**Background**

We make drives and housings for appliance brands, and now want a complete product for retailers to sell: a robot vacuum and mop with a dock that empties it. It is for homes with hard floors and some rugs, whose owners don't want to handle dust after every run. It is a middle-priced product, so cost counts in every part. We expect to build 50,000 sets a year. Our lines run best on few different parts, each used many times.

**Goals**

- Vacuum and mop in one pass, and scrub off dried spills rather than only wet them.
- Sweep up the dust that lies along skirtings. Keep rugs dry.
- Map the home and find the dock unaided, also in the dark.
- Suction of 4,000 Pa, with the robot drawing 50 W at its highest setting.
- Two hours of running at the quiet setting, on a 14.4 V battery.
- Hold at least 140 ml of dust and 200 ml of water. The dock holds at least 2 litres of dust in a bag.
- Cross door sills 15 mm high.
- The owner changes the bag, washes the mop and rinses the tank without tools.

**Constraints**

- The robot passes under furniture 110 mm off the floor and between chair legs 370 mm apart. Soft parts may bend.
- The dock stands loose against a wall, within 460 mm wide, 220 mm deep and 250 mm high, mains plug excepted.
- The set weighs at most 6.5 kg without packaging.
- The dock runs on 230 V through an IEC 60320 C14 inlet. Its suction must not start with the lid open or the bag missing.
- Indoor use at 0 to 45 °C, on wet and dusty floors.
- Household appliance safety to IEC 60335-1 and 60335-2-2.

**Design reasoning**

**What the brief comes down to**

The hard cases are a 15 mm sill, a dried spill, and a dock blocked while it sucks. Two hours from four 3.2 Ah cells (14.4 × 3.2 = 46 Wh) allow 23 W on average. At 50 W the same pack lasts 55 minutes.

**Where things go**

1. **The robot backs up to the dock and stays on the floor.** A dock with a tray under the robot would be over 330 mm deep, and the limit is 220. So the dust port and charging strips are in the robot's rear wall, and the bin is at the back.

2. **A lidar in a turret finds the way.** A camera would save the turret's 18 mm but fails in the dark. The deck is at 79 mm and the cap at 97, within the 110 allowed. The lidar looks out through a 9 mm gap, which three posts interrupt.

3. **The drive wheels are on the diameter, with the main brush between them.** The robot can then turn on the spot. A caster carries the nose, the battery lies behind it, and the mops follow the brush so that, driving forward, they wet swept floor. Two side brushes of 86 mm radius reach past the rim and sweep dust inward.

**Scrubbing with little weight**

4. **Two spinning pads, 136 mm across.** A dragged cloth rubs only at travelling speed, 0.3 m/s. At 150 rpm and a mean radius of 47 mm a pad rubs at 0.74 m/s. With an estimated 3 N on it and a friction of 0.7 it needs 3 × 0.7 × 0.047 = 0.10 N m.

5. **Pads and discs come off by hand.** The discs sit on hexagons and are held by magnets. The pads cling to hook tape. They don't lift, so an ultrasonic sensor ahead of the main brush reports rugs and lets the controller turn back. It must first reverse 102 mm, because the sensor is 93 mm ahead of the axle and the pads sweep 195 mm.

**One gear train, six times**

6. **Wheels, side brushes and mops share a three-stage spur train.** Six drives of their own design would suit neither our lines nor the price. The ratio is 48/14 × (48/12)² = 55.
   - Wheel: 7 mN m × 55 × 0.73 efficiency = 0.28 N m. The tyre slips at about 8 N × 0.8 × 0.034 m = 0.22 N m.
   - Mop: 3 mN m × 55 × 0.73 = 0.12 N m, against the 0.10 needed.
   - Last mesh at the wheel's 0.7 N m peak: 49 N on a 5 mm face. That gives 49 / (5 × 0.6 × 0.3) = 54 MPa, under acetal's yield of about 65 MPa but too much to run at, so the controller must cut a stall. At tyre slip it is 17 MPa.

7. **The main brush has a faster train.** Two stages, 7.5:1 together, turn it at 1,300 rpm. Its motor gives 11 mN m × 7.5 × 0.81 = 0.067 N m, against a rating of 0.06.

**Sills and uneven floors**

8. **Tyres of 68 mm on sprung arms.** A 15 mm sill meets this tyre 56° from its lowest point; a 50 mm tyre would meet it at 66°. The arms drop 28°, or 25 mm. The spring pulls 8.4 N on a 45 mm lever, and the tyre stands 50 mm from the pivot, so it presses with about 8 N. At full drop this falls to about 3 N.

9. **The main brush floats.** Its deck swings 7° up and 4° down on two trunnions. Skids set the bristle depth and a 32° ramp lifts the deck over edges. A silicone bellows keeps the air path closed as it moves.

**Getting the dust out**

10. **The water tank is the dust bin's lid.** One module slides out to the rear, and unclipping the tank opens the bin. The tank holds nothing electric, so it can be rinsed.

11. **A flap closes the emptying port.** Robot suction pulls it shut. Its magnets hold 1.3 N over a port of 46 × 11.4 mm, so the dock must draw 2.5 kPa to open it. We design the dock for 20 kPa.

12. **The dock's motor stands under the bag.** Side by side, bag chamber and motor would fit the width too, at about 355 mm, but need a duct between them. Stacked, the fan draws straight through the chamber's floor and one rubber lip seals it.

13. **The lid carries the vacuum on ribs.** At 20 kPa a 14 mm strip spans 142 mm between its feet and sees 0.28 × 142² / 8 = 700 N mm. With its rib that is about 23 MPa, against a yield of about 40 MPa for ABS. Heat and fatigue have still to be worked out.

14. **Switches at lid and bag each keep the motor's relay off.**

**Materials and making**

- Shells, bin and tank: injection-moulded ABS, mostly 2 mm thick with 0.6° draft. At 50,000 sets a year the moulds pay. Edges where the mould halves shut on each other lean 3°.
- Dock base, body, collar and bag chamber: ABS V0. Motor shroud: PP V0. They surround the mains parts. The fascia borders on the mains space too, so it is V0 polycarbonate. Plain grades would cost less for fascia and bag chamber, but could go on burning beside the mains parts. Nozzle, riser, beacon baffle and the contacts' housings and caps, also in there, are still plain ABS and must change to V0.
- Gear cases and wheel arms: acetal, which suits pressed bushes. The main brush's case is glass-filled nylon, because it carries the hottest motor. Pinions and output gears are nylon and the gears between them acetal, so the middle mesh of the three-stage trains runs acetal on acetal, in grease.
- Shafts: cold-headed stainless steel, stepped so that no knurl touches a bearing on its way in.
- Windows and fascia: dark polycarbonate that passes infrared, for the fascia in its V0 grade.
- Foam seals, filter foam and mop pads: die-cut. Riser and roller tube: sawn from extruded tube.
- Bought: lidar, 30 W blower, 800 W dock motor, small motors, pump, battery, 20 V supply, sensors, bearings and screws.

**Assembly and service**

1. Build the seven gearboxes, and the wheel modules with their springs.
2. Fit caster, sensors, side brush drives, brush deck and wheel modules to the chassis.
3. Add blower, duct and main board, and plug in the harnesses. Leave slack at the arms and the deck.
4. Build the top cover with lidar and glass, then fix it from below with six screws.
5. Slide on the bumper, then add battery, door, brush guard and side brushes.
6. Wire and plumb the open bin, clip on the tank and slide the module in.
7. Build the dock upward from its base: nozzle, fascia, boards, motor, shroud, body, then the welded head with bag and lid.

The owner reaches bag, filters, pads and tank by hand. The brush guard unclips. The battery is behind two screws.

**Check against the brief**

- Height under furniture: met, 97 of 110 mm.
- Width between chair legs: met on a straight run, 331 of 370 mm without bristles.
- Dock size: met with the lid shut, 412 × 199 × 222 mm with finger tab and free contact pins, within 460 × 220 × 250.
- Water: met, 12,400 mm² × 18 mm = about 220 ml against 200.
- Dust: met, 8,990 mm² × 17.7 mm = 159 ml, less about 3 ml for the inlet flap and the magnet seats, against 140.
- Bag: met by volume, with about 2.7 litres of room against 2; filling to be tested.
- Mass: 5.8 kg estimated, to be weighed.
- Suction of 4,000 Pa: the blower's rating, to be tested at the brush. Nothing is left for leaks, so it may take a stronger blower.
- 50 W and two hours: to be tested. The quiet setting is estimated at 21 W.
- Sill of 15 mm: to be tested. The caster's axle is only 11 mm up, so its sloping fork must lift the nose. On a square edge the tyre needs a friction of tan 56° = 1.5 but has about 0.8, so its tread must be deepened to hook on.
- Spills, skirtings, dry rugs, mapping and docking: to be tested.
- Care without tools: met; the dock's lid lifts, the pads peel off, the tank unclips.
- Suction interlock: provided by two switches, to be tested.
- Wet and dusty floors: to be tested. The battery door still needs a seal.
- Temperature and safety standards: to be tested. The fascia's V0 grade also has to be tested for how well it passes the beacon's infrared.
- Cost: not costed; quotes are still to be obtained.

Weak spots:

- The pads leave 4 mm between them. On a straight run along a wall they stop 27 mm inside the robot's flank. Overlapping lanes must cover the gap. The strip along the wall stays unmopped; to reach it, a pad would have to swing out.
- When the robot turns on the spot, the pads sweep a radius of 195 mm, wider than the body. Between chair legs 370 mm apart it passes, but its pads rub on them if it turns there. Only their soft rims bend: the discs sweep 360 mm.
- The bag chamber's plain side walls are 2.4 mm thick and 101 mm high. As a simply supported strip, such a wall sees about 27 MPa at 20 kPa and may bow. Give it ribs outside, then test it with the inlet blocked.

design.py (build123d, millimetres) builds the pieces and their assembly, and ends with product, the parts list, where each made piece names the folder of its shop programs. Its other words: bodies: what moves as one, the first standing still; joins: how the copies of a body hold; joints: a tree, each at 0 in the pose drawn; stops: copies that meet at the end of a range; couples: gears, screws, belts and cables; followers: pushed along until they touch; rolls: how it runs on the floor; springs: their two ends; cables: drawn only; order: each copy with the way it comes from, and how far; show: about six seconds of the product at work; along: threaded on before the wire is fixed; bends: pressed aside as the other moves; yearly: how many are made in a year; spec: the ratings, loads, sizes and flows of such a product; drives: what moves each axis. Part 1 of 5:

FILE: design.py
"""Robot vacuum and mop with its self-emptying dock. The robot's nose points to -x; the dock stands behind it."""

from functools import cache
from math import acos, atan2, cos, degrees, hypot, pi, radians, sin, sqrt, tan

from build123d import *


SIDES = (-1, 1)  # left, right


def polar(r, angle, about=(0, 0)):
    return about[0] + r * cos(radians(angle)), about[1] + r * sin(radians(angle))


def pair(*points):
    """Each point on the left and on the right."""
    return [(x, side * y) for x, y in points for side in SIDES]


def swung(point, pivot, angle):
    """A point of a plane after a counter-clockwise turn about a pivot."""
    dx, dy = point[0] - pivot[0], point[1] - pivot[1]
    return polar(hypot(dx, dy), degrees(atan2(dy, dx)) + angle, pivot)


# ---- Mouldings and screws
WALL, RIB, DRAFT = 2, 1.4, 0.6
COVE, CORNER = 1, 3.5  # radii inside and outside the corners of hidden walls
SHUT_OFF, GATE_SINK = 3, 0.5  # lean of edges beside which a mould's halves shut, and the room left for a gate's scar
PRESS, SEAT_PRESS, PIN_PRESS = 0.05, 0.09, 0.02  # interference on the diameter: knurled or grooved shafts, bushes and bearings, trapped gear pins
GLUE = 0.1  # play of a glued seat
DIRECTOR = 0.3  # height of an ultrasonic weld's energy director
BOSS, PILOT, CLEAR, GRIP = 6, 2.3, 3.2, 9  # for ST2.9 screws
SMALL_BOSS, SMALL_PILOT, SMALL_CLEAR = 4.6, 1.7, 2.5  # for ST2.2 screws

# ---- Robot body
BODY_R, FRONT_R, FOOT_R = 164.3, 158.3, 155  # rear wall, wall behind the bumper, its foot
FRONT_AT = (-1.7, 0)  # middle of the wall behind the bumper
BELLY_Z, FLOOR_Z, LEDGE_Z, FRONT_TOP, SEAM_Z, DECK_Z, TOP_Z = 11, 18, 27.5, 65.5, 70.5, 75, 79
FLOOR_TOP, DECK_TOP = FLOOR_Z + WALL, DECK_Z + WALL
SHELL_X, FRONT_ARC = 11.5, (84.5, 275.5)  # where the rear wall starts, the front wall's span
GLASS_D, TAPE_T = 310, 0.5
TOWERS, TOWER_D, TOWER_TOP = pair((-130, 69), (22, 150), (98.3, 123.7)), 10.6, 64
VENT_ANGLE, VENT_Z, VENT_PITCH, VENT_D, VENT_GRID = -66.3, 45, (5.8, 5.2), 3.2, (10, 6)
SPEAKER_ANGLE, SPEAKER_Z, SPEAKER_R, SPEAKER_PITCH, SPEAKER_D = 72.3, 53, 160.3, 3.3, 1.9
ROCKER_ANGLE, ROCKER_Z, ROCKER_R, ROCKER_CUT = 60, 32.5, 158.5, (13, 12)
BUTTON_AT, BUTTON, KEYS_Y, LAMP_AT, LAMP_D = (-119, 0), (16, 39), 9, (-134, 0), 2
KEY_H, KEY_GAP = 13, 0.4  # tact switches and the play over them
LIDAR_AT, LIDAR_HEAD_D, TURRET_RING_R = (-47, 0), 62, (32.5, 49, 55)
CAP_D, CAP_Z, HEIGHT, CAP_DISC = 84, 88, 97, 0.6
POST_R, POST_ANGLES = 39, (58, -58, 198)
CAP_POSTS = [polar(POST_R, a) for a in POST_ANGLES]
LIDAR_LUGS, LIDAR_LUG_Z = [polar(50, a) for a in (25, -25, 135, -135)], 66
LIDAR_MOTOR = (32, -36)

# ---- Bumper, about its own centre
BUMPER_X, BUMPER_TRAVEL, BUMPER_ARC = -4, 3.5, (87.2, 272.8)
BUMPER_SWAY, SWAY_BACK = 2.2, 1.3  # a knock on the flank moves it so far sideways, and so far back
BUMPER_R, BUMPER_IN, LIP_R, BAND_R, STRIP_R, STRIP_AT = 163, 160.6, 158.5, 165.4, 157.6, (2.5, 0)
STRIP_Z, BAND_Z, WINDOW_Z, WINDOW_T, SILL_GAP = 23, 27.3, (38.5, 65), 2.2, 0.2
BAND_ARC, WINDOW_ARC, PANE_ARC = (91, 269), (104.3, 268.5), (91.5, 103.4)
STRIP_SCREWS = [polar(163.3, a) for a in (95, 131.7, 168.7)]
BUMPER_PEGS, TONGUE_R, NICHE_R, PEG_END = [(-15, 153.8), (-128.8, 83.4)], 6.3, 8.8, STRIP_Z - 0.2  # about the robot's centre
LEAF_X, LEAF_Z, LEAF_T, LEAF_W, LEAF_BEND, LEAF_MID, LEAF_ARM, LEAF_ANGLE = -152, 66.3, 0.3, 6, 1.2, 8, 32, 14
LEAF_TAB, LEAF_LOW, LEAF_SCREW = (10, 10), 2, (-145, 0)
BUMPER_SWITCHES, SWITCH, SWITCH_HOLES = (215, 145), (12.8, 6.5, 5.8), [(-3.25, -4.5), (3.25, -4.5)]
POD_ANGLES, POD_Z, POD = (220, 180, 140, 98), 44, (14, 13, 9)  # infrared pods behind the windows
CLIFF, FRONT_CLIFFS, SIDE_CLIFFS = (19, 7, 6), (144, (196, 164)), (151.5, (246.5, 113.5))
CARPET_AT, CARPET_D = (-93, 24), 12
RECEIVER_AT, RECEIVER = (155, 16), (10, 7, 4)  # the two dock receivers under the rear of the top cover

# ---- Gear train of the wheels, side brushes and mops: output at x = 0, motor face at z = 0
MODULE, PINION_TEETH, SMALL_TEETH, BIG_TEETH, SHIFT, BACKLASH = 0.6, 14, 12, 48, 0.2, 0.12
STAGE = MODULE * (SMALL_TEETH + BIG_TEETH) / 2
TRAIN = 2 * STAGE + MODULE * (PINION_TEETH + BIG_TEETH) / 2
GEAR_Z, BIG_W, SMALL_W, OUTPUT_W = (2.5, 6.5, 10.5), 3.5, 5.5, 5
CASE_R, CASE_H, PIN_D, SHAFT_D, BUSH, BEARING = 18, 16, 2, 5, (8, 4), (11, 5, 6.9)
HUB_BORE, TIP_D = 4.5, 4  # shafts step down from journal to knurl to tip, so no knurl touches a bearing on its way in
PIN_FLOOR = 1  # the pins are trapped between blind seats in case and cover
CASE_SCREWS = [(9, 15.5), (45, -15.5), (9, -15.5), (45, 15.5)]
MOTORS = {"wheel": (27.7, 32.6), "gear": (24.4, 30.8), "brush": (27.7, 37.8)}  # can sizes 365, 370, 385
FACES = {"wheel": (2.3, 10, 2.5, 16), "gear": (2, 6.4, 3, 17), "brush": (2.3, 10, 2.5, 16)}  # their standard shaft, boss, screw and screw pitch
HEX, HEX_H, SPINDLE_L, SPINDLE_Z, AXLE = 7, 5, 19, 19.9, (-9, 19.7)
M_SCREW, TAP_DRILL, TAP_DEEP, DRILL_DEEP, SUNK_HEAD = 2.5, 2.05, 4.5, 6, 5.6  # M2.5 in the spindles
SPINDLE_KNURL, MOP_MAGNET = (-13, -4.3), (4, 2, 1)  # the magnets' diameter, and their height in spindle and disc

# ---- Wheel modules
TYRE_D, RIM_D, TYRE_W, TREADS, TYRE_GAP = 68, 60, 15, 24, 0.8
RIM_LUG = (3, 1)  # width and height
AXLE_Z, ARM_Y, ARM_ANGLE, ARM_DROP = TYRE_D / 2, 120.6, 15, 28
ARM_RISE = 1  # the arms float: the springs put 8 N on each tyre, 62% of the weight, and leave 2 to 3 N on each mop pad
PIVOT, PIVOT_D, PEG, ANCHOR_X, SPRING_Y, SPRING_D, SPRING_WIRE = (-50, 25), 4, (-53, 70), 34, 131, 7, 0.7
CUP_R, CUP_L, ARM_STOP_Z = 16.2, 20, 55.5
DROP_SWITCH_Y, DROP_SWITCH_SET = 94.4, 0.7
WELL_X, WELL_Y, WELL_TOP, RAIL_TOP = (-55, 36.3), (103.5, 141), 69.5, 29.3
PIVOT_BORE, PIVOT_TUBE = PIVOT_D + 0.1, (WELL_Y[0] + 0.3 - ARM_Y, WELL_Y[1] - 0.3 - ARM_Y)
HOOD_SCREWS = [(-8, 98.8), (30, 98.8), (12, 146.5)]
WHEEL_MOTOR = polar(TRAIN, 180 - ARM_ANGLE, (0, AXLE_Z))
MOTOR_DROPPED = swung(WHEEL_MOTOR, PIVOT, -ARM_DROP)
HOOD_X = MOTOR_DROPPED[0] + CUP_R - CUP_L * tan(radians(DRAFT))  # the motor cup stops here
CASTER_AT, CASTER_D, CASTER_TRAIL, ROLLER_BALL, CASTER_ROOF, STEM_D, STEM_TOP = (-125, 0), 48, 9, (22, 14), 30.5, 4, 41

# ---- Brushes and mops
SIDE_AT, SIDE_TRAIN, SIDE_R, SIDE_ARM, SIDE_POSE = (-93, 98), 249.6, 86, 38, (170, 90)
MOP_AT, MOP_TRAIN, PAD_D, PAD_T, DISC_D = (106, 70), 201, 136, 4, 106
PAD_HOLE, BACKING_D, BACKING_T = 24.6, 128, 1  # the pad's thickness includes its backing
BRUSH_Z, BRUSH_D, TUBE_D, TUBE_WALL, TUBE_L, HOOD_R, HOOD_Y, GUARD_Z = 20, 40, 20, 1.5, 140.6, 23, 74, 6
DECK_PIVOT, DECK_ARM_Y, DECK_RISE, DECK_SINK, KEEPER_Y, EAR_X = (-34, BRUSH_Z), 60, 7, 4, 73, 25.2
DECK_RIDE = 2  # its weight sinks the deck so many degrees onto its skids, which bends the bristles by 1.2 mm
GUARD_WINDOW, GUARD_X, RAMP_ANGLE, BLADE = (-16.6, 18.6), 26.6, 32, (0.6, 11)
BRUSH_TEETH, BRUSH_ANGLE, BRUSH_CASE = (50, 20, 42), 72, (2.3, 33.4, 18.3, 12)
BRUSH_STAGE = MODULE * (BRUSH_TEETH[1] + BRUSH_TEETH[2]) / 2
BRUSH_TRAIN = BRUSH_STAGE + MODULE * (PINION_TEETH + BRUSH_TEETH[0]) / 2
BRUSH_SCREWS = [(7.5, 14.5), (7.5, -14.5), (48, 0)]
WAY_X, MOUTH_X, MOUTH_Y, MOUTH_Z, CATCH_Y, NOTCH_X = 27.5, 24.5, 26, (28.5, 45.5), 40, 12
FRAME_X, FRAME_Y, FRAME_Z, FOLD = (29.3, 30.5), 34.4, (22.2, 47.5), 4.7  # of the bellows

# ---- Bin, tank and air path
BIN_X, WING_X, EAR_FRONT, BIN_Y, TANK_Y, BIN_WIDE, BAY_GAP = 32, 41, 104, 66, 70, 114, 0.5
SKIRT_Z, CARRIER_Z, BIN_DECK, TANK_Z, TANK_STEP, TANK_TOP, LID_T = 7, 8.5, 29, 48.7, 57, 68.5, 1.8
SHELF_Z, CHANNEL_Y, PORT_Y, PORT_Z, PARTITION_X, WATER_X = 31.5, 37.5, 23, (32.6, 44), 144, 76
BIN_GASKET, FLAP_SEAL = (2, 1.4), (1.5, 1.1)  # free and fitted thickness
RIM_Z, FLAP_Z, FLAP_T, FLAP_FOOT, FLAP_MAGNET = TANK_Z - BIN_GASKET[1], 45.9, 2.4, 31.8, (30, 38)
FLAPS = (35.5, PARTITION_X + FLAP_SEAL[1] + FLAP_T / 2)
HOOK_X, HOOK_Z, MAGNET = 92, (33, 38.5), (6, 3)  # the tank's hooks and their windows in the bin
CARRIER_SCREWS = [*pair((42, 20), (50, 105)), (150, 0)]
OUTLET_AT, FILLER_AT, FILLER_D, DRIPS, PUMP_X, TEE_AT = (126, 58), (115, -60), 14, pair((134, 18)), 95, (134, 0, 23)
SPIGOT_D, SPIGOT_BORE, SOCKET, SOCKET_Z, NIPPLE_Z = 5, 0.7, (8, 6), 37, 28.5  # the tank's water coupling
DECK_WAYS, WAY_D = pair((142, 47)), 10  # for the wires of the mop module
PLUG_Y, PLUG_Z, FILTER, FILTER_GASKET = 52, 38, (41, 70, 8), (2, 1.35)  # the gasket's free and fitted thickness
SQUEEZE, HOOK_TAPE, SUNK_SMALL = 0.25, 0.6, 4.4
CONTACT_Y, CONTACT_Z, CHARGE_R, CHARGE_STRIP = 55, 36, 163.4, (24, 5, 0.4, 6)
BLOWER_AT, BLOWER_Z, BLOWER_LUGS, BLOWER_LUG_Z = (68, -103), (35, 55), [(43, -79), (93, -79)], 44
DUCT_Z, DUCT_LUGS, AIR_Y, AIR_Z = (57, 72.7), [(-12, -90), (43, -131)], 27, (59.6, 68.5)
DUCT = [(4, 32), (4, -30), (-6, -54), (-6, -99.5), (40, -99.5), (48, -124), (88, -124), (88, -72), (30, -72), (30, 32)]
BATTERY_X, BATTERY_Y, BATTERY_TOP, DOOR_SCREWS = (-82, -44), 68.5, 38.5, pair((-63, 73.5))
BATTERY_PLUG_AT, BATTERY_PLUG, BATTERY_L = (-72.5, 28), (10, 9, 8), 134
BOARD_Z, BOARD_T, BOARD_SCREWS, BOARD_RESTS = 46, 1.6, pair((-133, 18), (-63, 58)), pair((-79.5, 76.2))
BOARD = [(-142, -31), (-96, -31), (-96, -102), (-80, -102), (-80, -78), (-43, -78), (-43, 78), (-80, 78), (-80, 102), (-96, 102), (-96, 31), (-142, 31)]
PLUGS = {"battery": (-73, 71.5), "rocker": (-87, 71.5), "main brush": (-47.8, 62.5), "tank": (-47.8, 46), "speaker": (-56, 43), "carpet": (-104, 26.5), "blower": (-47.8, -61), "lidar": (-47.8, -46),
         "front pod": (-104, -26.5), "wall pod": (-91.5, 95), "left receiver": (-84.5, 84), "right receiver": (-91.5, 58)}
TWIN_PLUGS = {"wheel": (-52.5, 73), "side brush": (-91.5, 40.5), "front cliff": (-124, 26.5), "corner pod": (-114, 26.5), "bumper": (-91.5, 49), "side cliff": (-91.5, 85), "drop": (-84.5, 94)}  # on both sides
BIN_POLES = ("PUMP_OUT", "+5V", "MOP_L_OUT", "MOP_R_OUT", "VM", "TANK", "GND", "DOCK")  # of the tank's plug, and of the bin connector from the right

# ---- Dock, about the middle of its base
DOCK_X, DOCK, DOCK_R, DOCK_WALL, DOCK_DRAFT = 263, (88.8, 205.2), 47, 2.4, 0.5
BASE_Z, COLLAR_Z, ROOF_Z, DOCK_TOP, PANEL_Z = 5, 189, 217.5, 219.5, 220.3
FASCIA_X, FASCIA_TOP, RECESS_X, RECESS, SEAM_Y = -44, 112, -84.6, (150, 22, 106), 158
GRILLE_Z, GRILLE_PITCH, GRILLE_D, GRILLE_GRID = 69.8, 6.25, 3.9, (13, 15)
INLET_AT, INLET_Y, INLET_POCKET, INLET_CUT = (58, 25.5), -192, (44, 73, 44.5), (19.8, 27.4)  # cut-out for IEC 60320 C14
STATUS_AT, STATUS, ICON_D = (118, 205.5), (63, 17, 1), 9
LID, LID_R, LID_EDGE, LID_Z, WELL_Z = (79, -196, 49.5), 38, 1.9, 222, 209.5
HINGE_Z, LID_OPEN, NECK_X, NECK_R, LID_PIN, HINGE_KEEPER = 212, 105, 39, (13.4, 17), (4, 20), (43, 7)
PIN_DEEP = 12  # of the pins in the lid
EDGE_RISE = LID_Z - LID_EDGE - HINGE_Z  # the open lid stands on the top panel with its rounded back edge
HINGE = (LID[2] - LID_EDGE + (PANEL_Z + LID_EDGE - HINGE_Z - EDGE_RISE * cos(radians(LID_OPEN))) / sin(radians(LID_OPEN)), HINGE_Z)
RIB_PITCH, CATCHES, MAGNET_AT, CATCH_Z = 14, [(-74.6, -152), (74.6, -152)], (74.6, -54), 214.6
CHAMBER, CHAMBER_R, CHAMBER_Z, CHAMBER_RIBS, LEDGE = (74, -191, 38), 32, 104, 6, 9
CHAMBER_FLOOR, MOTOR_FILTER, REED_AT = CHAMBER_Z + DOCK_WALL, (90, 3), (79, MAGNET_AT[1] + 7)
DOCK_TOWERS, DOCK_TOWER_D, DOCK_TOWER_TOP = [(58, -145), (-58, -145), (50, 10), (-15, 18)], 13, 95
BODY_SCREWS, FEET = [(81.8, -120), (81.8, 0), (81.8, 120), *pair((-20, 198.2))], pair((-58, 175), (58, 165))
FAN_AT, SHROUD_D, FAN_Z, TAIL_FLATS = (0, -95), 120, (11, 100), 42
RISER_AT, RISER_D, RISER_FOOT, RISER_TOP, RISER_WAY, BAG_PORT_Z = (-50, 0), 32, 50, 160, 26, 175
CARD, CARD_X, HOLDER_X, BAG_PRESSED, BAG_WAY = (44, 54, 2), 26.1, 24, 10, (-28, 24)  # the bag's card and its holder, from the riser's axis
NOZZLE_X, NOZZLE_Y, NOZZLE_Z, NOZZLE_LUGS = -90, 25, (29, 48), pair((-58, 30))
FASCIA_BOSS_X, FASCIA_SCREWS = -75.2, [(-110, 15), (110, 15)]
FASCIA_TABS, BODY_RIBS, LAP = (45, 125), (10, 90, 145), 3  # fascia and body reach behind each other by turns
SLEEVE, SLEEVE_X, SLEEVE_SCREWS, PLUNGER_D, PLUNGER_TRAVEL = (15.5, 17), -104, [(-12.5, 0), (12.5, 0)], 8, 3
PLUNGER_BORE, CONTACT_SPRING, PLUNGER_PRESSED = 11.8, (9.5, 0.6), 1.5
BEACON, BEACON_Z, BEACON_SCREWS = (110, 16), 94, [(-50, 0), (50, 0)]
BEAMS = (-7.5, 0, 7.5)  # left, centre and right lamp
LAMPS, LAMPS_AT, LAMPS_SCREWS = (22, 62), (-73, 118, 203), [(6, -25), (6, 25)]
CONTROL, CONTROL_AT, CONTROL_SCREWS = (100, 70), (10, 85, 12), pair((-45, 30), (45, 30))
CONTROL_PLUGS = {"mains": (42, -14), "motor": (30, 0), "supply": (42, 14), "20 V": (-8, 29), "contacts": (-44, -16), "beacon": (-44, -3), "lamps": (-44, 14)}
BEACON_PLUG, LAMPS_PLUGS = (-32, -3.5), {"dock board": (6.5, 0), "lid": (6.5, -14.5), "bag": (6.5, 14.5)}
SUPPLY_AT, SUPPLY_SCREWS = (0, 160, 14), [(-37, 0), (37, 0)]


# ======== Outlines
def poly(points, r=0):
    turn = sum(a[0] * b[1] - a[1] * b[0] for a, b in zip(points, [*points[1:], points[0]]))
    face = Face(Wire.make_polygon(points if turn > 0 else points[::-1]))
    return Sketch([face.fillet_2d(r, face.vertices()) if r else face])


def rect(x0, x1, y0, y1, r=0):
    return poly([(x0, y0), (x1, y0), (x1, y1), (x0, y1)], r)


def oblong(w, h, r=0, at=(0, 0)):
    return rect(at[0] - w / 2, at[0] + w / 2, at[1] - h / 2, at[1] + h / 2, r)


def disc(d, at=(0, 0)):
    return Sketch([Face(Wire.make_circle(d / 2, Plane((*at, 0))))])


def discs(d, points):
    return Sketch([disc(d, at).face() for at in points])


def ring(outer, inner, at=(0, 0)):
    return disc(outer, at) - disc(inner, at)


def slot(a, b, r):
    with BuildSketch() as outline:
        with Locations(((a[0] + b[0]) / 2, (a[1] + b[1]) / 2)):
            SlotCenterToCenter(hypot(b[0] - a[0], b[1] - a[1]), 2 * r, rotation=degrees(atan2(b[1] - a[1], b[0] - a[0])))
    return outline.sketch


def hexagon(flats):
    return poly([polar(flats / sqrt(3), a) for a in range(0, 360, 60)])


def sector(r0, r1, a0, a1):
    inner, outer = ([polar(r, a) for a in (a0, (a0 + a1) / 2, a1)] for r in (r0, r1))
    return Sketch([Face(Wire([Edge.make_line(inner[0], outer[0]), Edge.make_three_point_arc(*outer), Edge.make_line(outer[2], inner[2]), Edge.make_three_point_arc(*inner[::-1])]))])


def mirrored(outline):
    """An outline on the right with its twin on the left."""
    return outline + outline.mirror(Plane.XZ)


def coved(outline, r=COVE):
    """The outline with its inside corners rounded."""
    def hollow(face, corner):
        a, b = (edge % 0 if (edge @ 0 - corner).length < 1e-4 else -(edge % 1) for edge in face.edges() if min((edge @ t - corner).length for t in (0, 1)) < 1e-4)
        return a.dot(b) > -0.9 and not face.is_inside(corner + (a + b) / 100)
    return Sketch([face.fillet_2d(r, [v for v in face.vertices() if hollow(face, v.center())]) for face in outline.faces()])


def shifted(points, by):
    return [(x + by[0], y + by[1]) for x, y in points]


def teeth(count, driver):
    """Involute teeth of 20 degrees. A driver is shifted out and has a gap on -x; a driven wheel has a tooth on +x and all the backlash."""
    pitch, shift = MODULE * count / 2, SHIFT if driver else -SHIFT
    base, tip, root = pitch * cos(radians(20)), pitch + MODULE * (1 + shift), pitch - MODULE * (1.25 - shift)
    involute = lambda r: tan(acos(min(base / r, 1))) - acos(min(base / r, 1))
    thick = MODULE * (pi / 2 + 2 * shift * tan(radians(20))) - (0 if driver else BACKLASH)
    half = lambda r: degrees(thick / 2 / pitch + involute(pitch) - involute(r))
    start, step, edges = max(root, base), 360 / count, []
    for k in range(count):
        mid = step * (k + driver / 2)
        rise, fall = ([polar(r, mid + way * half(r)) for r in (root, start, pitch, tip)] for way in (-1, 1))
        edges += [Edge.make_three_point_arc(*rise[1:]), Edge.make_line(rise[3], fall[3]), Edge.make_three_point_arc(*fall[:0:-1]), Edge.make_line(fall[0], polar(root, mid + step - half(root)))]
        if start > root:
            edges += [Edge.make_line(*rise[:2]), Edge.make_line(*fall[1::-1])]
    return Sketch([Face(Wire(edges))])


# ======== Features
ALONG_X = Plane.YZ  # outlines in y, z
ALONG_Y = Plane.XZ  # outlines in x, z; depth runs to -y


def facing(angle, r, z):
    """A plane on the robot's rim that looks outward, its y up."""
    return Plane((*polar(r, angle), z), x_dir=(*polar(1, angle + 90), 0), z_dir=(*polar(1, angle), 0))


def prism(outline, z0, z1, lean=DRAFT, on=Plane.XY):
    """The outline at z0, drawn to z1; its sides lean in on the way."""
    solids, root = [], Plane((0, 0, z0), z_dir=(0, 0, 1 if z1 > z0 else -1))
    for face in outline.faces():
        solid = Solid.extrude(face.translate((0, 0, z0)), (0, 0, z1 - z0))
        if lean:
            solid = solid.draft([f for f in solid.faces() if abs(f.normal_at().Z) < 0.5], root, lean)
        solids.append(solid.moved(on.location))
    return Part(solids)


def turned(section, a0=0, a1=360, at=(0, 0)):
    """A section in r, z turned about an upright axis."""
    face = (poly(section) if isinstance(section, list) else section).face().moved(Plane.XZ.location)
    return Solid.revolve(face, a1 - a0, Axis.Z).moved(Pos(*at) * Rot(0, 0, a0))


def pad(outline, z0, z1, lean=DRAFT, on=Plane.XY):
    add(prism(outline, z0, z1, lean, on))


def pocket(outline, z0, z1, lean=DRAFT, on=Plane.XY):
    add(prism(outline, z0, z1, lean, on), mode=Mode.SUBTRACT)


def cut(solid):
    add(solid, mode=Mode.SUBTRACT)


def holes(d, points, z0, z1, on=Plane.XY):
    pocket(discs(d, points), z0, z1, 0, on)


def pilots(d, points, z0, z1, on=Plane.XY):
    """Cored holes for thread-forming screws, from their mouth at z0; d holds at half depth."""
    return prism(discs(d + abs(z1 - z0) * tan(radians(DRAFT)), points), z0, z1, on=on)


def seats(d, points, floor, mouth):
    """Press seats: a straight land at the floor, and a lead-in from there."""
    land = floor + (2.9 if mouth > floor else -2.9)
    holes(d, points, floor, land)
    pocket(discs(d, points), land, mouth, -1)


def bosses(points, z0, z1, deep=GRIP, d=BOSS, pilot=PILOT, on=Plane.XY):
    """Screw bosses from z0, with the pilot hole in their end at z1."""
    pad(discs(d, points), z0, z1, on=on)
    cut(pilots(pilot, points, z1, z1 + (deep if z0 > z1 else -deep), on))


def posts(points, z0, z1):
    """Tall bosses, cored from under the floor at z0."""
    bosses(points, z0, z1, d=BOSS + 0.6)
    pocket(discs(3.6, points), z0, z1 - GRIP - 1.5)


def towers(points, d, z0, z1):
    """Hollow towers, each with a screw hole through its top."""
    pad(discs(d, points), z0, z1)
    pocket(discs(d - 3.4, points), z0, z1 - WALL)
    holes(CLEAR, points, z1 - WALL, z1)


def energy_director(plan, z, way):
    """A ridge along a seam, which melts into the other piece as the two are welded; plan(0) is its line."""
    pad(plan(0.25) - plan(-0.25), z, z + way * DIRECTOR, 30)


def at_z(part, z):
    return part.edges().filter_by_position(Axis.Z, z - 0.01, z + 0.01).filter_by(lambda e: e.bounding_box().size.Z < 0.01)


def inside_corners(part, z=None):
    """The edges where two faces meet in a sharp hollow: all, or those on one level."""
    inward, found = {}, ShapeList()
    for face in part.faces():
        for edge in face.edges():
            normal = face.normal_at(edge @ 0.5)
            if edge in inward and inward[edge].dot(normal) > 0.5:
                found.append(edge)
            inward[edge] = normal.cross(edge % 0.5)
    return found if z is None else found.filter_by(lambda e: all(abs((e @ t).Z - z) < 0.01 for t in (0, 0.5)))


def capped(outline, z0, z1, r=COVE, lean=DRAFT, on=Plane.XY):
    """A prism whose far edge is rounded."""
    return Part([solid.fillet(r, at_z(solid, z1)).moved(on.location) for solid in prism(outline, z0, z1, lean).solids()])


def footed(part, floor):
    """Walls and bosses with coves in their corners, and round them where they leave the face of a floor."""
    solids = []
    for solid in part.solids():
        plate = prism(disc(400), floor, floor + (-3 if solid.center().Z > floor else 3), 0)
        standing = (solid + plate).solid()
        solids += (standing.fillet(COVE, inside_corners(standing)) - plate).solids()
    return solids


# ======== Places of the seven gear trains: z runs from the motor to the cover
def train(origin, along, out):
    return Plane(origin, x_dir=along, z_dir=out).location


def on_arm(x, z):
    """A point of the robot's side view in the right wheel arm's frame."""
    return swung((-x, z - AXLE_Z), (0, 0), -ARM_ANGLE)


def flat_train(at, angle, side, cover_z):
    return train((at[0], side * at[1], cover_z + CASE_H + WALL), (*polar(1, side * angle), 0), (0, 0, -1))


def plan_of(place, points):
    return [tuple((place * Pos(*p)).position)[:2] for p in points]


WHEEL_TRAINS = [train((0, s * ARM_Y, AXLE_Z), (-cos(radians(ARM_ANGLE)), 0, sin(radians(ARM_ANGLE))), (0, s, 0)) for s in SIDES]
SIDE_TRAINS = [flat_train(SIDE_AT, SIDE_TRAIN, s, FLOOR_TOP) for s in SIDES]
MOP_TRAINS = [flat_train(MOP_AT, MOP_TRAIN, s, CARRIER_Z + LID_T) for s in SIDES]
BRUSH_END = train((0, HOOD_Y, BRUSH_Z), (-1, 0, 0), (0, 1, 0))
BRUSH_GEARS = BRUSH_END * Rot(0, 0, BRUSH_ANGLE)


def gearmotor_seats(trains, z0, z1):
    """Holes in the plate that a gearmotor stands on: for its bush, the heads that close it and the screws that hold it."""
    for d, points in ((12, [(0, 0)]), (5, CASE_SCREWS[:2]), (SMALL_CLEAR, CASE_SCREWS[2:])):
        holes(d, [p for place in trains for p in plan_of(place, points)], z0, z1)


# ======== Chassis
REAR = rect(SHELL_X, 200, -200, 200)
SPEAKER = facing(SPEAKER_ANGLE, SPEAKER_R, SPEAKER_Z)
ROCKER = facing(ROCKER_ANGLE, ROCKER_R + 0.08, ROCKER_Z)
BAY_X, BAY_Y, BAY_WIDE, BAY_EAR, BAY_WALL = BIN_X - BAY_GAP, BIN_Y + BAY_GAP, BIN_WIDE + BAY_GAP, EAR_FRONT - BAY_GAP, 2.2


def grid(counts, pitch):
    """Column, row and place of each hole of a centred grid."""
    return [(i, j, ((i - (counts[0] - 1) / 2) * pitch[0], (j - (counts[1] - 1) / 2) * pitch[1])) for i in range(counts[0]) for j in range(counts[1])]


def grille(angle, z, d, points, deep):
    """Holes in the rear wall, laid out about an angle; they run along y, as their slide draws."""
    plane, side = facing(angle, 0, z), 1 if angle > 0 else -1
    mouths = [plane.from_local_coords((u, v, sqrt((BODY_R - 0.3) ** 2 - u * u))) for u, v in points]
    return Part([Solid.make_cone(d / 2 + 0.03, d / 2 - deep / 60, 2 + deep, Plane(at + Vector(0, 2 * side, 0), z_dir=(0, -side, 0))) for at in mouths])


def vent_holes(through):
    """The exhaust grille's end columns are blind."""
    return grille(VENT_ANGLE, VENT_Z, VENT_D, [p for i, _, p in grid(VENT_GRID, VENT_PITCH) if through == (0 < i < VENT_GRID[0] - 1)], 5 if through else 1.1)


def speaker_holes():
    return grille(SPEAKER_ANGLE, SPEAKER_Z, SPEAKER_D, [swung(p, (0, 0), 45) for *_, p in grid((7, 7), (SPEAKER_PITCH,) * 2) if hypot(*p) < 10.6], 4.4)


def rocker_back():
    """All outside the back of the rocker's panel, which leans."""
    return prism(rect(ROCKER_R - WALL - 0.6, 170, -20, 20).rotate(Axis.Z, ROCKER_ANGLE), FLOOR_Z, SEAM_Z, SHUT_OFF)


def rocker_recess():
    """Open to the floor, with the notch that takes the switch."""
    notch = prism(oblong(5, ROCKER_CUT[0] + 0.35, 0, (ROCKER_R - 1, 0)).rotate(Axis.Z, ROCKER_ANGLE), FLOOR_Z, ROCKER_Z + ROCKER_CUT[1] / 2) & rocker_back()
    return notch + prism(poly([(ROCKER_R - 0.15, -10.5), (ROCKER_R + 8, -14.3), (ROCKER_R + 8, 14.3), (ROCKER_R - 0.15, 10.5)]).rotate(Axis.Z, ROCKER_ANGLE), FLOOR_Z, ROCKER_Z + 9.5)


def under_shelves():
    """The edges of its two openings to the bay lean."""
    room = capped(mirrored(rect(WING_X - BAY_GAP, EAR_FRONT + 10, BIN_Y - 10, BAY_WIDE - 0.1, 1.5)), FLOOR_Z, SHELF_Z) & prism(mirrored(rect(0, BAY_EAR, BAY_Y + 1, 200)), FLOOR_Z, SEAM_Z, 0)
    mouths = rect(WING_X - 0.2, BAY_EAR + 1, BAY_Y - 0.2, BAY_Y + 1.5) + rect(BAY_EAR - 1, BAY_EAR + 1.2, BAY_Y - 0.2, BAY_WIDE + 0.2)
    return room + prism(mirrored(mouths), SHELF_Z, FLOOR_Z, -SHUT_OFF)


def battery_well(grow):
    return rect(BATTERY_X[0] - grow, BATTERY_X[1] + grow, -BATTERY_Y - grow, BATTERY_Y + grow, 2 + grow)


def plug_notch(y0):
    """For the battery's connector, from y0 out through the end of the well."""
    x, z = BATTERY_PLUG_AT
    return prism(rect(x - BATTERY_PLUG[0] / 2 - GLUE / 2, x + BATTERY_PLUG[0] / 2 + GLUE / 2, y0, BATTERY_Y + 4), z, BATTERY_TOP + WALL, -SHUT_OFF)


def outward(peg, r):
    """A round-ended strip from a peg of the bumper out through the rim."""
    return slot(peg, polar(12, degrees(atan2(peg[1], peg[0])), peg), r)


def niches():
    """Under the ledge, for the tongues of the bumper's strips."""
    return capped(Sketch([outward(peg, NICHE_R).face() for peg in pair(*BUMPER_PEGS)]), FLOOR_Z, LEDGE_Z, COVE / 2)


def make_chassis():
    brush_way = rect(-WAY_X, WAY_X, -86, 92, 2) + rect(-28.8, 28.8, 62.5, 80, 1) + mirrored(rect(DECK_PIVOT[0] - 5, -20, DECK_ARM_Y - 1.7, DECK_ARM_Y + 1.7))
    stub_y = DECK_ARM_Y + 1.7
    with BuildPart() as chassis:
        # floor, the stepped wall behind the bumper, and the two rear walls
        pad(disc(2 * FOOT_R - 1) + (disc(2 * BODY_R - 1) & REAR), FLOOR_Z, FLOOR_TOP, 0)
        foot = poly([(FOOT_R - 4, FLOOR_Z), (FOOT_R - 0.15, FLOOR_Z), (FOOT_R, LEDGE_Z), (FOOT_R + 1.5, LEDGE_Z), (FOOT_R + 1.5, LEDGE_Z + WALL), (FOOT_R - 1.65, LEDGE_Z + WALL), (FOOT_R - 1.8, FLOOR_TOP), (FOOT_R - 4, FLOOR_TOP)])
        front = poly([(FOOT_R - 3, LEDGE_Z), (FRONT_R, LEDGE_Z), (FRONT_R - 0.4, FRONT_TOP), (FRONT_R - 2.1, FRONT_TOP), (FRONT_R - 2.5, LEDGE_Z + WALL), (FOOT_R - 3, LEDGE_Z + WALL)])
        add(turned(coved(foot, 0.8), *FRONT_ARC))
        add(turned(coved(front), *FRONT_ARC, FRONT_AT) - prism(disc(2 * FOOT_R - 2), FLOOR_Z, FRONT_TOP, 0))
        shell = ring(2 * BODY_R, 2 * BODY_R - 6) + rect(SHELL_X, SHELL_X + 2.8, 152, 170) + rect(BAY_EAR - 2.6, 130, BAY_WIDE, BAY_WIDE + 2.6) + rect(BAY_EAR - 2.6, BAY_EAR, TANK_Y + BAY_GAP, BAY_WIDE + 1)
        shell = prism(mirrored(coved(shell & disc(2 * BODY_R) & rect(SHELL_X, 200, TANK_Y, 200) - rect(BAY_EAR, 200, 0, BAY_WIDE) - rect(60, BAY_EAR - 2.6, 0, 100), 1.2)), FLOOR_Z, SEAM_Z)
        inside = prism(disc(2 * BODY_R - 1.6) & mirrored(rect(SHELL_X + 1, 200, BAY_WIDE + 1, 200)), FLOOR_Z, LEDGE_Z, 0)
        add([shell, *(wall & inside for wall in footed(shell, FLOOR_TOP))])
        fillet(inside_corners(chassis).filter_by(lambda e: e.bounding_box().size.Z > 30), COVE)
        # bin bay: the tank rides on its walls, the mop carrier passes under its shelves
        walls = prism(rect(BAY_X - BAY_WALL, BAY_EAR, -BAY_Y - BAY_WALL, BAY_Y + BAY_WALL), FLOOR_Z, TANK_Z - 0.1)
        add(footed(walls + prism(rect(WING_X - 2.5, BAY_EAR, -BAY_WIDE - BAY_WALL, BAY_WIDE + BAY_WALL), FLOOR_Z, SHELF_Z + WALL), FLOOR_TOP))
        pocket(rect(BAY_X, 200, -BAY_Y, BAY_Y, COVE), FLOOR_Z, TANK_Z, -DRAFT)
        pocket(rect(BAY_EAR, 200, -BAY_WIDE, BAY_WIDE), FLOOR_Z, FLOOR_TOP + 2 * COVE, -DRAFT)
        cut(under_shelves())
        fillet(inside_corners(chassis, SHELF_Z + WALL).filter_by(lambda e: e.length > 10), COVE)
        # the notch of the inlet, with grooves for the frame of the bellows
        pad(mirrored(rect(WAY_X + 0.2, BAY_X - 1, FRAME_Y - 2, FRAME_Y + 2)), FLOOR_Z, TANK_Z - 0.1)
        pocket(rect(25, 35, 1.8 - FRAME_Y, FRAME_Y - 1.8), TANK_Z, FRAME_Z[0] + 1.3)
        pocket(rect(FRAME_X[0] - 0.2, FRAME_X[1] + 0.2, -FRAME_Y - 0.2, FRAME_Y + 0.2), TANK_Z, FRAME_Z[0])
        pocket(oblong(10, 21, 0, (BAY_X, PLUG_Y)), TANK_Z, PLUG_Z)
        # battery well and caster well
        for plan, top in ((battery_well(WALL), BATTERY_TOP + WALL), (disc(CASTER_D + 6, CASTER_AT), CASTER_ROOF + WALL)):
            add(footed(capped(plan, FLOOR_Z, top, COVE + WALL), FLOOR_TOP))
        pad(disc(8.4, CASTER_AT), CASTER_ROOF, STEM_TOP - 0.2)
        bosses(BOARD_SCREWS[:2], CASTER_ROOF, BOARD_Z, 12)
        bosses(BOARD_SCREWS[2:], BATTERY_TOP, BOARD_Z, 6.9)
        pad(discs(3.6, BOARD_RESTS), FLOOR_Z, BOARD_Z)  # under the board's wings, where plugs are pushed in
        pad(discs(BOSS, DOOR_SCREWS) + Sketch([slot(p, (p[0], 0.95 * p[1]), 1).face() for p in DOOR_SCREWS]), FLOOR_Z, 28)
        cut([capped(battery_well(0), FLOOR_Z, BATTERY_TOP), capped(disc(CASTER_D + 2, CASTER_AT), FLOOR_Z, CASTER_ROOF)])
        holes(STEM_D + 0.15, [CASTER_AT], CASTER_ROOF, STEM_TOP)
        cut(plug_notch(BATTERY_Y - 7.5))
        cut(pilots(PILOT, DOOR_SCREWS, FLOOR_Z, 28))
        # towers for the top cover, posts for blower and duct
        add([tower & prism(disc(2 * BODY_R - 1.6), FLOOR_Z, SEAM_Z, 0) for tower in footed(prism(discs(TOWER_D, TOWERS), FLOOR_Z, LEDGE_Z), FLOOR_TOP)])
        towers(TOWERS, TOWER_D, FLOOR_Z, TOWER_TOP)
        bosses(BLOWER_LUGS, SHELF_Z + 1, BLOWER_LUG_Z)
        posts(DUCT_LUGS, FLOOR_Z, DUCT_Z[0])
        # niches with the pegs that guide the bumper and end its travel
        housings = prism(Sketch([outward(peg, NICHE_R + 1.6).face() for peg in pair(*BUMPER_PEGS)]), FLOOR_Z, LEDGE_Z + WALL)
        add([housing & prism(disc(2 * FOOT_R - 1.4), FLOOR_Z, FRONT_TOP, 0) for housing in footed(housings, FLOOR_TOP)])
        cut(niches())
        pad(discs(SMALL_BOSS + 1, pair(*BUMPER_PEGS)), LEDGE_Z + 1, LEDGE_Z + 6.5)
        bosses(pair(*BUMPER_PEGS), LEDGE_Z, PEG_END, 9.7, SMALL_BOSS, SMALL_PILOT)
        # underside: brush skirt, fairings of wheels and side cliff sensors
        pad(mirrored(sector(FOOT_R - WALL, FOOT_R - 0.6, 99.5, 109.5)), FLOOR_Z, FLOOR_Z - 5)
        add(footed(prism(rect(-WAY_X - 2.6, -WAY_X, -56, 56) + mirrored(rect(-23, 34, WELL_Y[1] + 0.3, WELL_Y[1] + 2.3)), FLOOR_Z, BELLY_Z), FLOOR_Z))
        # the coves are cut back where hoods, screw heads, gearmotors and the brush deck's lugs bear on the floor
        hood = rect(WELL_X[0] - 0.2, WELL_X[1] + WALL + 0.1, WELL_Y[0] - WALL - 0.2, WELL_Y[1] + WALL + 0.2, 1.5)
        pocket(mirrored(hood + slot(SIDE_AT, polar(TRAIN, SIDE_TRAIN, SIDE_AT), CASE_R) + rect(WAY_X, BAY_X - BAY_WALL - 0.1, REST_Y[0] - 1, REST_Y[1] + 1)), FLOOR_TOP, FLOOR_TOP + COVE, 0)
        holes(BOSS, pair(HOOD_SCREWS[2]), FLOOR_Z, FLOOR_Z - COVE)
        # openings for brush deck, wheels, side brushes and sensors
        pocket(brush_way + mirrored(rect(WELL_X[0] + 3, WELL_X[1], *WELL_Y, 2)), FLOOR_Z - COVE, FLOOR_TOP + COVE, 0)
        holes(CLEAR, pair(*HOOD_SCREWS), FLOOR_Z, FLOOR_TOP)
        gearmotor_seats(SIDE_TRAINS, FLOOR_Z, FLOOR_TOP)
        holes(CARPET_D + GLUE, [CARPET_AT], FLOOR_Z, FLOOR_TOP)
        holes(4 + GLUE, [polar(SIDE_CLIFFS[0], a) for a in SIDE_CLIFFS[1]], FLOOR_Z, FLOOR_TOP + COVE)
        for angle in FRONT_CLIFFS[1]:
            pocket(oblong(CLIFF[1] + GLUE, CLIFF[0] + GLUE, 0, (FRONT_CLIFFS[0], 0)).rotate(Axis.Z, angle), FLOOR_Z, FLOOR_TOP, 0)
        pocket(Sketch([oblong(8, POD[0] + 0.8, 0, (FRONT_R, 0)).face().rotate(Axis.Z, a) for a in POD_ANGLES]).translate((*FRONT_AT, 0)), FRONT_TOP, POD_Z)
        # saddles for the brush deck's trunnions
        for z in (BRUSH_Z + 2.2, FLOOR_Z - 1.7):
            pad(mirrored(rect(DECK_PIVOT[0] - 3.6, DECK_PIVOT[0] + 3.6, stub_y, KEEPER_Y - 2)), FLOOR_Z, z)
        pad(discs(BOSS, pair((DECK_PIVOT[0], KEEPER_Y))), FLOOR_Z, 13.2)
        bosses(pair((DECK_PIVOT[0], KEEPER_Y)), FLOOR_Z, BRUSH_Z + 2.2, 7.6)
        pocket(mirrored(rect(DECK_PIVOT[0] - 2.1, DECK_PIVOT[0] + 2.1, stub_y - 1, stub_y + 6.3)), BRUSH_Z + 2.2, FLOOR_Z)
        # exhaust grille with blind end columns, speaker grille, recess for the rocker
        pad(rect(SPEAKER_R, SPEAKER_R + 2.2, -13, 13).rotate(Axis.Z, SPEAKER_ANGLE), FLOOR_Z, SEAM_Z - 4)
        cut([vent_holes(True), vent_holes(False), speaker_holes()])
        add(prism(poly([(ROCKER_R - 3, -11.4), (162, -15.5), (162, 15.5), (ROCKER_R - 3, 11.4)]).rotate(Axis.Z, ROCKER_ANGLE), FLOOR_Z, ROCKER_Z + 9.5 + WALL) & rocker_back())
        pad(oblong(2.8, 18, 0, (ROCKER_R - 2.8, 0)).rotate(Axis.Z, ROCKER_ANGLE), FLOOR_Z, ROCKER_Z - ROCKER_CUT[1] / 2)
        cut(rocker_recess())
    return chassis.part


def make_battery_door():
    x0, x1 = BATTERY_X[0] - 3, BATTERY_X[1] + 3
    with BuildPart() as door:
        pad(rect(x0, x1, -78, 78, 6), FLOOR_Z, FLOOR_Z - LID_T, 0)
        pad(rect(x0 + 1, x1 - 1, -62, 62, 10), FLOOR_Z - LID_T, BELLY_Z, 35)
        pocket(rect(x0 + 2, x1 - 2, -61, 61, 9), FLOOR_Z, BELLY_Z + LID_T, 35)
        fillet(inside_corners(door.part), COVE)
        pad(Sketch([rect(x0 + 6, x1 - 6, y - RIB / 2, y + RIB / 2).face() for y in (-30, 0, 30)]), BELLY_Z + 1, FLOOR_Z)  # bear the pack
        holes(CLEAR, DOOR_SCREWS, FLOOR_Z, BELLY_Z)
    return door.part


# ======== Top
def key_outline(grow=0):
    return oblong(BUTTON[0] + 2 * grow, BUTTON[1] + 2 * grow, 7 + grow)

def switch_place(angle):
    return Pos(*FRONT_AT) * Rot(0, 0, angle - 90) * Pos(0, FRONT_R - 0.2, DECK_Z - SWITCH[2])


def turret_coring():
    return capped(ring(2 * TURRET_RING_R[1] - 5, 2 * TURRET_RING_R[0] + 4, LIDAR_AT), DECK_Z, DECK_TOP, lean=5)


def make_top_cover():
    hole_r, ring_r, dish_r = TURRET_RING_R
    rim_r = BODY_R - 0.6
    with BuildPart() as cover:
        pad(disc(2 * FRONT_R, FRONT_AT) + (disc(2 * rim_r) & REAR), DECK_Z, DECK_TOP, 0)
        add(turned([(156.2, DECK_TOP), (rim_r, DECK_TOP), (rim_r, TOP_Z - 0.8), (rim_r - 0.8, TOP_Z), (159, TOP_Z)], -90, 90) & prism(REAR, DECK_TOP, TOP_Z, 0))
        pad(ring(2 * rim_r, 2 * rim_r - 4) & REAR, DECK_Z, SEAM_Z + 0.1)
        pad(sector(FRONT_R - WALL, FRONT_R, FRONT_ARC[0] + 1.2, FRONT_ARC[1] - 1.2).translate((*FRONT_AT, 0)), DECK_Z, FRONT_TOP + 0.3)
        fillet(inside_corners(cover.part, DECK_Z).filter_by(lambda e: e.length > FRONT_R), COVE)
        # gaps in the front skirt for the leaf spring and the bumper switches
        pocket(rect(-170, -140, -45, 45) + Sketch([oblong(20, 18, 0, (FRONT_R, 0)).face().rotate(Axis.Z, a) for a in BUMPER_SWITCHES]).translate((*FRONT_AT, 0)), FRONT_TOP, DECK_Z)
        # seats of the dock receivers, and the notches that they look through
        pad(mirrored(oblong(7, RECEIVER[1] + 2.8, 0, RECEIVER_AT)), DECK_Z, DECK_Z - 3)
        pocket(mirrored(oblong(RECEIVER[0] + GLUE, RECEIVER[1] + GLUE, 0, RECEIVER_AT)), DECK_Z, DECK_Z - 3, -DRAFT)
        pocket(mirrored(oblong(10, RECEIVER[1] - 1, 0, (rim_r, RECEIVER_AT[1]))), SEAM_Z, DECK_Z)
        # dished ring round the turret, cored from below
        add(turned([(hole_r, DECK_TOP), (dish_r - 0.2, DECK_TOP), (dish_r - 0.2, TOP_Z), (dish_r - 1, TOP_Z), (ring_r + 0.4, TOP_Z - 1.2), (ring_r - 0.6, TOP_Z), (hole_r, TOP_Z)], at=LIDAR_AT))
        pocket(disc(2 * hole_r, LIDAR_AT), DECK_Z, DECK_TOP, 0)
        cut(turret_coring())
        holes(SMALL_CLEAR, shifted(CAP_POSTS, LIDAR_AT), DECK_TOP, TOP_Z)
        pocket(key_outline().translate((*BUTTON_AT, 0)) + disc(LAMP_D + GLUE, LAMP_AT), DECK_Z, DECK_TOP, 0)
        # two ribs with a lead-in, which back the air duct where the tank presses on its seal
        pad(Sketch([rect(x, DUCT[0][0] + 0.1, y - RIB / 2, y + RIB / 2).face() for x, y in shifted(LIDAR_LUGS[:2], LIDAR_AT)]), DECK_Z, LIDAR_LUG_Z)
        chamfer(at_z(cover, LIDAR_LUG_Z).group_by(Axis.X)[-1], 1.2)
        # bosses and pegs
        bosses(TOWERS, DECK_Z, TOWER_TOP, 10)
        bosses(shifted(LIDAR_LUGS, LIDAR_AT), DECK_Z, LIDAR_LUG_Z)
        bosses([LEAF_SCREW], DECK_Z, LEAF_Z + LEAF_T, 8.4)
        pad(discs(2 - GLUE, [p for a in BUMPER_SWITCHES for p in plan_of(switch_place(a), SWITCH_HOLES)]), DECK_Z, DECK_Z - SWITCH[2], 0)
    return cover.part


def glass_openings(grow):
    return disc(2 * (TURRET_RING_R[2] + 0.3 + grow), LIDAR_AT) + key_outline(0.6 + grow).translate((*BUTTON_AT, 0)) + disc(LAMP_D + 0.5 + 2 * grow, LAMP_AT)


def make_glass():
    with BuildPart() as glass:
        pad(disc(GLASS_D), DECK_TOP + TAPE_T, TOP_Z, 0)
        chamfer(at_z(glass, TOP_Z), 0.7)
        pocket(glass_openings(0), DECK_TOP, TOP_Z, 0)
    return glass.part


def make_glass_tape():
    """Double-sided foam, so that glass and cover can grow apart."""
    with BuildPart() as tape:
        pad(disc(GLASS_D - 4) - glass_openings(1), 0, TAPE_T, 0)
    return tape.part


def make_button():
    keys = [(0, -KEYS_Y), (0, KEYS_Y)]
    with BuildPart() as button:
        # it sits in the cover like a grommet: flange, waist, head
        pad(key_outline(2.5), DECK_Z - 1, DECK_Z, 0)
        pad(key_outline(0.15), DECK_Z, DECK_TOP, 0)
        pad(key_outline(0.4), DECK_TOP, TOP_Z + 0.3, 0)
        fillet(at_z(button, TOP_Z + 0.3), 0.8)
        pocket(key_outline(-1.3), DECK_Z - 1, TOP_Z - 0.8, 2)
        pad(discs(6, keys), TOP_Z - 0.8, BOARD_Z + BOARD_T + KEY_H + KEY_GAP, 1)  # stems down to the tact switches
    return button.part


def make_turret_cap():
    top = HEIGHT - CAP_DISC
    with BuildPart() as cap:
        pad(disc(CAP_D), CAP_Z, top, 1)
        cut(capped(disc(CAP_D - 2 * WALL), CAP_Z, top - WALL, lean=1))
        add([prism(slot((POST_R - 2.5, 0), (POST_R, 0), 2.2), top - WALL, TOP_Z).rotate(Axis.Z, angle) for angle in POST_ANGLES])
        cut(pilots(SMALL_PILOT, CAP_POSTS, TOP_Z, TOP_Z + 8.5))
    return cap.part


def make_cap_disc():
    with BuildPart() as plate:
        pad(disc(CAP_D - 1), 0, CAP_DISC, 0)
    return plate.part


# ======== Bumper
def bumper_r(z):
    return BUMPER_R + (TOP_Z - z) * tan(radians(1))


def bumper_in(z):
    return BUMPER_IN + (DECK_TOP - z) * tan(radians(DRAFT))


def rim_patch(arc, z0, z1, corner, bevel=12):
    """A patch of the rim with rounded corners, reaching well through its wall; its top and bottom open outward."""
    r, reach = bumper_r(sum(WINDOW_Z) / 2), 5
    rise = reach * tan(radians(bevel))
    patch = turned([(r - reach, z0 + rise), (r + reach, z0 - rise), (r + reach, z1 + rise), (r - reach, z1 - rise)], *arc)
    return patch.fillet(corner, [e for e in patch.edges().filter_by(GeomType.LINE) if e.bounding_box().size.Z < e.length / 2])


def pane_patch(gap):
    """The wall sensor's opening, which widens along y."""
    x0, x1 = (BUMPER_R * cos(radians(a)) for a in PANE_ARC[::-1])
    return prism(rect(x0 + 0.3 + gap, x1 - 0.3 - gap, WINDOW_Z[0] + 0.3 + gap, WINDOW_Z[1] - 0.3, 1.8 + gap), -154, -168, -2, ALONG_Y)


def band_coring():
    """The band is hollow between its screws."""
    return prism(Sketch([sector(159, 163.2, *arc).face() for arc in ((97, 130), (133.5, 167), (170.5, 189.5), (193, 226.5), (230, 263))]), BAND_Z, 36)


def strip_pilots():
    return pilots(SMALL_PILOT, pair(*STRIP_SCREWS), BAND_Z, BAND_Z + 8.5)


PANE_GATE_ANGLE = PANE_ARC[0] + 2
WINDOW_GATE, PANE_GATE = ((*polar(bumper_r(WINDOW_Z[0]), a), WINDOW_Z[0] + SILL_GAP) for a in (sum(WINDOW_ARC) / 2, PANE_GATE_ANGLE))


def make_bumper():
    foot, (x, y, z), (pane_x, pane_y, _) = STRIP_Z + 1, WINDOW_GATE, PANE_GATE
    with BuildPart() as bumper:
        add(turned([(bumper_in(foot), foot), (bumper_r(foot), foot), (bumper_r(TOP_Z - 0.8), TOP_Z - 0.8), (BUMPER_R - 0.8, TOP_Z), (LIP_R + 1, TOP_Z), (LIP_R, TOP_Z - 0.9), (LIP_R, DECK_TOP + 0.2), (bumper_in(DECK_TOP + 0.2), DECK_TOP + 0.2)], *BUMPER_ARC))
        cut(turned(rect(150, 170, foot - 1, BAND_Z), *BAND_ARC))
        # raised band with its rubbing strip
        add(turned([(163, BAND_Z), (BAND_R, BAND_Z), (BAND_R, WINDOW_Z[0] - 1), (BAND_R - 1, WINDOW_Z[0] - 0.3), (163, WINDOW_Z[0] - 0.3)], *BAND_ARC))
        add(rim_patch((BAND_ARC[0] + 4.5, BAND_ARC[1] - 4.5), 29, 36.6, 3.7, 0) & turned(rect(164, BAND_R + 0.5, 20, 45), *BAND_ARC))
        cut([rim_patch(WINDOW_ARC, *WINDOW_Z, 2), pane_patch(0)])
        # under the scars of the windows' gates
        pocket(rect(y - 5.5, y + 5.5, z - GATE_SINK, z + 1), x - 2, x + 1.8, 0, ALONG_X)
        pocket(rect(pane_x - 1.5, pane_x + 1.5, z - GATE_SINK, z + 1), -pane_y - 2, 1.6 - pane_y, 0, ALONG_Y)
        cut(band_coring())
        cut(strip_pilots())
    return bumper.part


def window(patch):
    z0, z1 = WINDOW_Z[0] - 1, WINDOW_Z[1] + 1
    with BuildPart() as pane:
        add(turned([(bumper_r(z0) - WINDOW_T, z0), (bumper_r(z0), z0), (bumper_r(z1), z1), (bumper_r(z1) - WINDOW_T, z1)], *BUMPER_ARC))
        add(patch, mode=Mode.INTERSECT)
    return pane.part


def make_bumper_window():
    return window(rim_patch((WINDOW_ARC[0] + 0.03, WINDOW_ARC[1] - 0.03), WINDOW_Z[0] + SILL_GAP, WINDOW_Z[1], 2.1))


def make_wall_sensor_window():
    return window(pane_patch(SILL_GAP))


def peg_window():
    """A kite: the leaf spring draws its point onto the peg, which centres the bumper, and its flanks turn a knock from the side into travel toward the switches."""
    with BuildSketch() as kite:
        add(poly([(0, 0), (-SWAY_BACK, BUMPER_SWAY), (-BUMPER_TRAVEL, 0), (-SWAY_BACK, -BUMPER_SWAY)]))
        offset(amount=SMALL_BOSS / 2)
    return kite.sketch


@cache
def make_right_bumper_strip():
    pegs = shifted(BUMPER_PEGS, (-BUMPER_X, 0))
    with BuildPart() as strip:
        add(turned([(FOOT_R - 2, STRIP_Z), (BAND_R - 3, STRIP_Z), (BAND_R - 0.05, BAND_Z - 1.8), (BAND_R, BAND_Z), (FOOT_R - 2, BAND_Z)], BAND_ARC[0] + 0.05, 179.93))
        pocket(disc(2 * STRIP_R, STRIP_AT), BAND_Z, STRIP_Z, -1.3)
        pocket(sector(FOOT_R, 160.3, 112, 138) + sector(FOOT_R, 160.3, 150, 179) - disc(2 * STRIP_R + 3.2, STRIP_AT), BAND_Z, STRIP_Z + WALL, 2)
        # tongues, each with a window round a peg of the chassis
        pad(Sketch([outward(at, TONGUE_R).face() for at in shifted(pegs, (-BUMPER_TRAVEL / 2, 0))]) & disc(2 * BUMPER_IN), BAND_Z, STRIP_Z)
        for peg in pegs:
            pocket(peg_window().translate((*peg, 0)), BAND_Z, STRIP_Z, -DRAFT)
        holes(SMALL_CLEAR, STRIP_SCREWS, STRIP_Z, BAND_Z)
        holes(4.8, STRIP_SCREWS, STRIP_Z, BAND_Z - WALL)
    return strip.part


def make_left_bumper_strip():
    return mirror(make_right_bumper_strip(), Plane.XZ)


def make_bumper_leaf_spring():
    """Its back lies at x = 0 and its screw tab on z = 0."""
    bend, low = LEAF_BEND + LEAF_T, LEAF_LOW
    knee = (-bend, LEAF_MID)
    arm = sector(LEAF_BEND, bend, 0, LEAF_ANGLE) + rect(LEAF_BEND, bend, 0, LEAF_ARM).rotate(Axis.Z, LEAF_ANGLE)
    tab = sector(LEAF_BEND, bend, 180, 270).translate((LEAF_BEND, bend, 0)) + rect(-LEAF_T, 0, bend, low) + rect(LEAF_BEND, LEAF_BEND + LEAF_TAB[0], 0, LEAF_T)
    with BuildPart() as leaf:
        pad(mirrored(rect(-LEAF_T, 0, 0, LEAF_MID) + arm.translate((*knee, 0))), low, low + LEAF_W, 0)
        pad(tab, -LEAF_TAB[1] / 2, LEAF_TAB[1] / 2, 0, ALONG_Y)
        holes(CLEAR, [(LEAF_SCREW[0] - LEAF_X, 0)], 0, LEAF_T)
    return leaf.part


# ======== Gears and gearboxes
def pinion_for(kind):
    with BuildPart() as gear:
        pad(teeth(PINION_TEETH, True), 0, BIG_W + 1, 0)
        holes(FACES[kind][0] - PRESS, [(0, 0)], 0, BIG_W + 1)
    return gear.part


def make_pinion():
    return pinion_for("wheel")


def make_gear_motor_pinion():
    return pinion_for("gear")


def cluster(big, small):
    with BuildPart() as gear:
        pad(teeth(big, False), 0, BIG_W, 0)
        pocket(ring(MODULE * big - 5.5, 8), 0, BIG_W - 1.8, 3)
        pad(teeth(small, True), BIG_W, BIG_W + SMALL_W, 0)
        holes(PIN_D + 0.1, [(0, 0)], 0, BIG_W + SMALL_W)
    return gear.part


def output(count):
    with BuildPart() as gear:
        pad(teeth(count, False), 0, OUTPUT_W, 0)
        for z0, z1 in ((0, 1.4), (OUTPUT_W, OUTPUT_W - 1.4)):
            pocket(ring(MODULE * count - 5.5, 10), z0, z1, 3)
        holes(HUB_BORE, [(0, 0)], 0, OUTPUT_W)
    return gear.part


def make_cluster_gear():
    return cluster(BIG_TEETH, SMALL_TEETH)


def make_output_gear():
    return output(BIG_TEETH)


def make_brush_cluster_gear():
    return cluster(*BRUSH_TEETH[:2])


def make_brush_output_gear():
    return output(BRUSH_TEETH[2])


def motor_holes(kind, at=(0, 0)):
    return shifted(pair((0, FACES[kind][3] / 2)), at)


def gear_tray(ends, r, height, screws, pins, motor, kind):
    """Floor, wall, screw bosses, pin seats and motor holes of a gear case."""
    pad(slot(*ends, r), 0, height)
    cut(capped(slot(*ends, r - WALL + 0.1), height, WALL))
    bosses(screws, WALL, height, 9, SMALL_BOSS, SMALL_PILOT)
    for at, z in zip(pins, GEAR_Z):
        pad(disc(5, at), WALL, z - 0.15)
    seats(PIN_D - PIN_PRESS, pins, PIN_FLOOR, height)
    holes(FACES[kind][1] + 0.2, [motor], 0, WALL)
    holes(FACES[kind][2] + 0.3, motor_holes(kind, motor), 0, WALL)


def spur_tray(kind):
    gear_tray(((0, 0), (TRAIN, 0)), CASE_R, CASE_H, CASE_SCREWS, [(2 * STAGE, 0), (STAGE, 0)], (TRAIN, 0), kind)


def gear_lid(ends, r, z, screws, pins):
    """A gear case's cover: its pads set the gears' end play."""
    pad(slot(*ends, r - 0.15), z, z + WALL, 0)
    pad(disc(11.5), z + WALL, z + BUSH[1] - 0.3, 0)
    for at, top in pins:
        pad(disc(5, at), z, top + 0.2)
    holes(BUSH[0] - SEAT_PRESS, [(0, 0)], z, z + BUSH[1])
    holes(PIN_D + 0.05, [at for at, _ in pins], 0, z + PIN_FLOOR + 0.2)
    holes(SMALL_CLEAR, screws, z, z + WALL)


def make_gear_case():
    with BuildPart() as case:
        spur_tray("gear")
        add(footed(prism(disc(11.5), WALL, 1 + BUSH[1]), WALL))
        seats(BUSH[0] - SEAT_PRESS, [(0, 0)], 1, 1 + BUSH[1])
        holes(TIP_D + 0.6, [(0, 0)], 0, 1)
    return case.part


def make_gear_cover():
    with BuildPart() as cover:
        gear_lid(((0, 0), (TRAIN, 0)), CASE_R, CASE_H, CASE_SCREWS, [((x, 0), z + BIG_W + SMALL_W) for x, z in zip((2 * STAGE, STAGE), GEAR_Z)])
    return cover.part


def spindle_profile():
    r, knurl, tip, (z0, z1) = SHAFT_D / 2, (HUB_BORE + PRESS) / 2, TIP_D / 2, SPINDLE_KNURL
    return [(0, -SPINDLE_L), (tip - 0.4, -SPINDLE_L), (tip, 0.4 - SPINDLE_L), (tip, z0 - 0.5), (knurl, z0), (knurl, z1), (r, z1 + 0.3), (r, 0), (0, 0)]
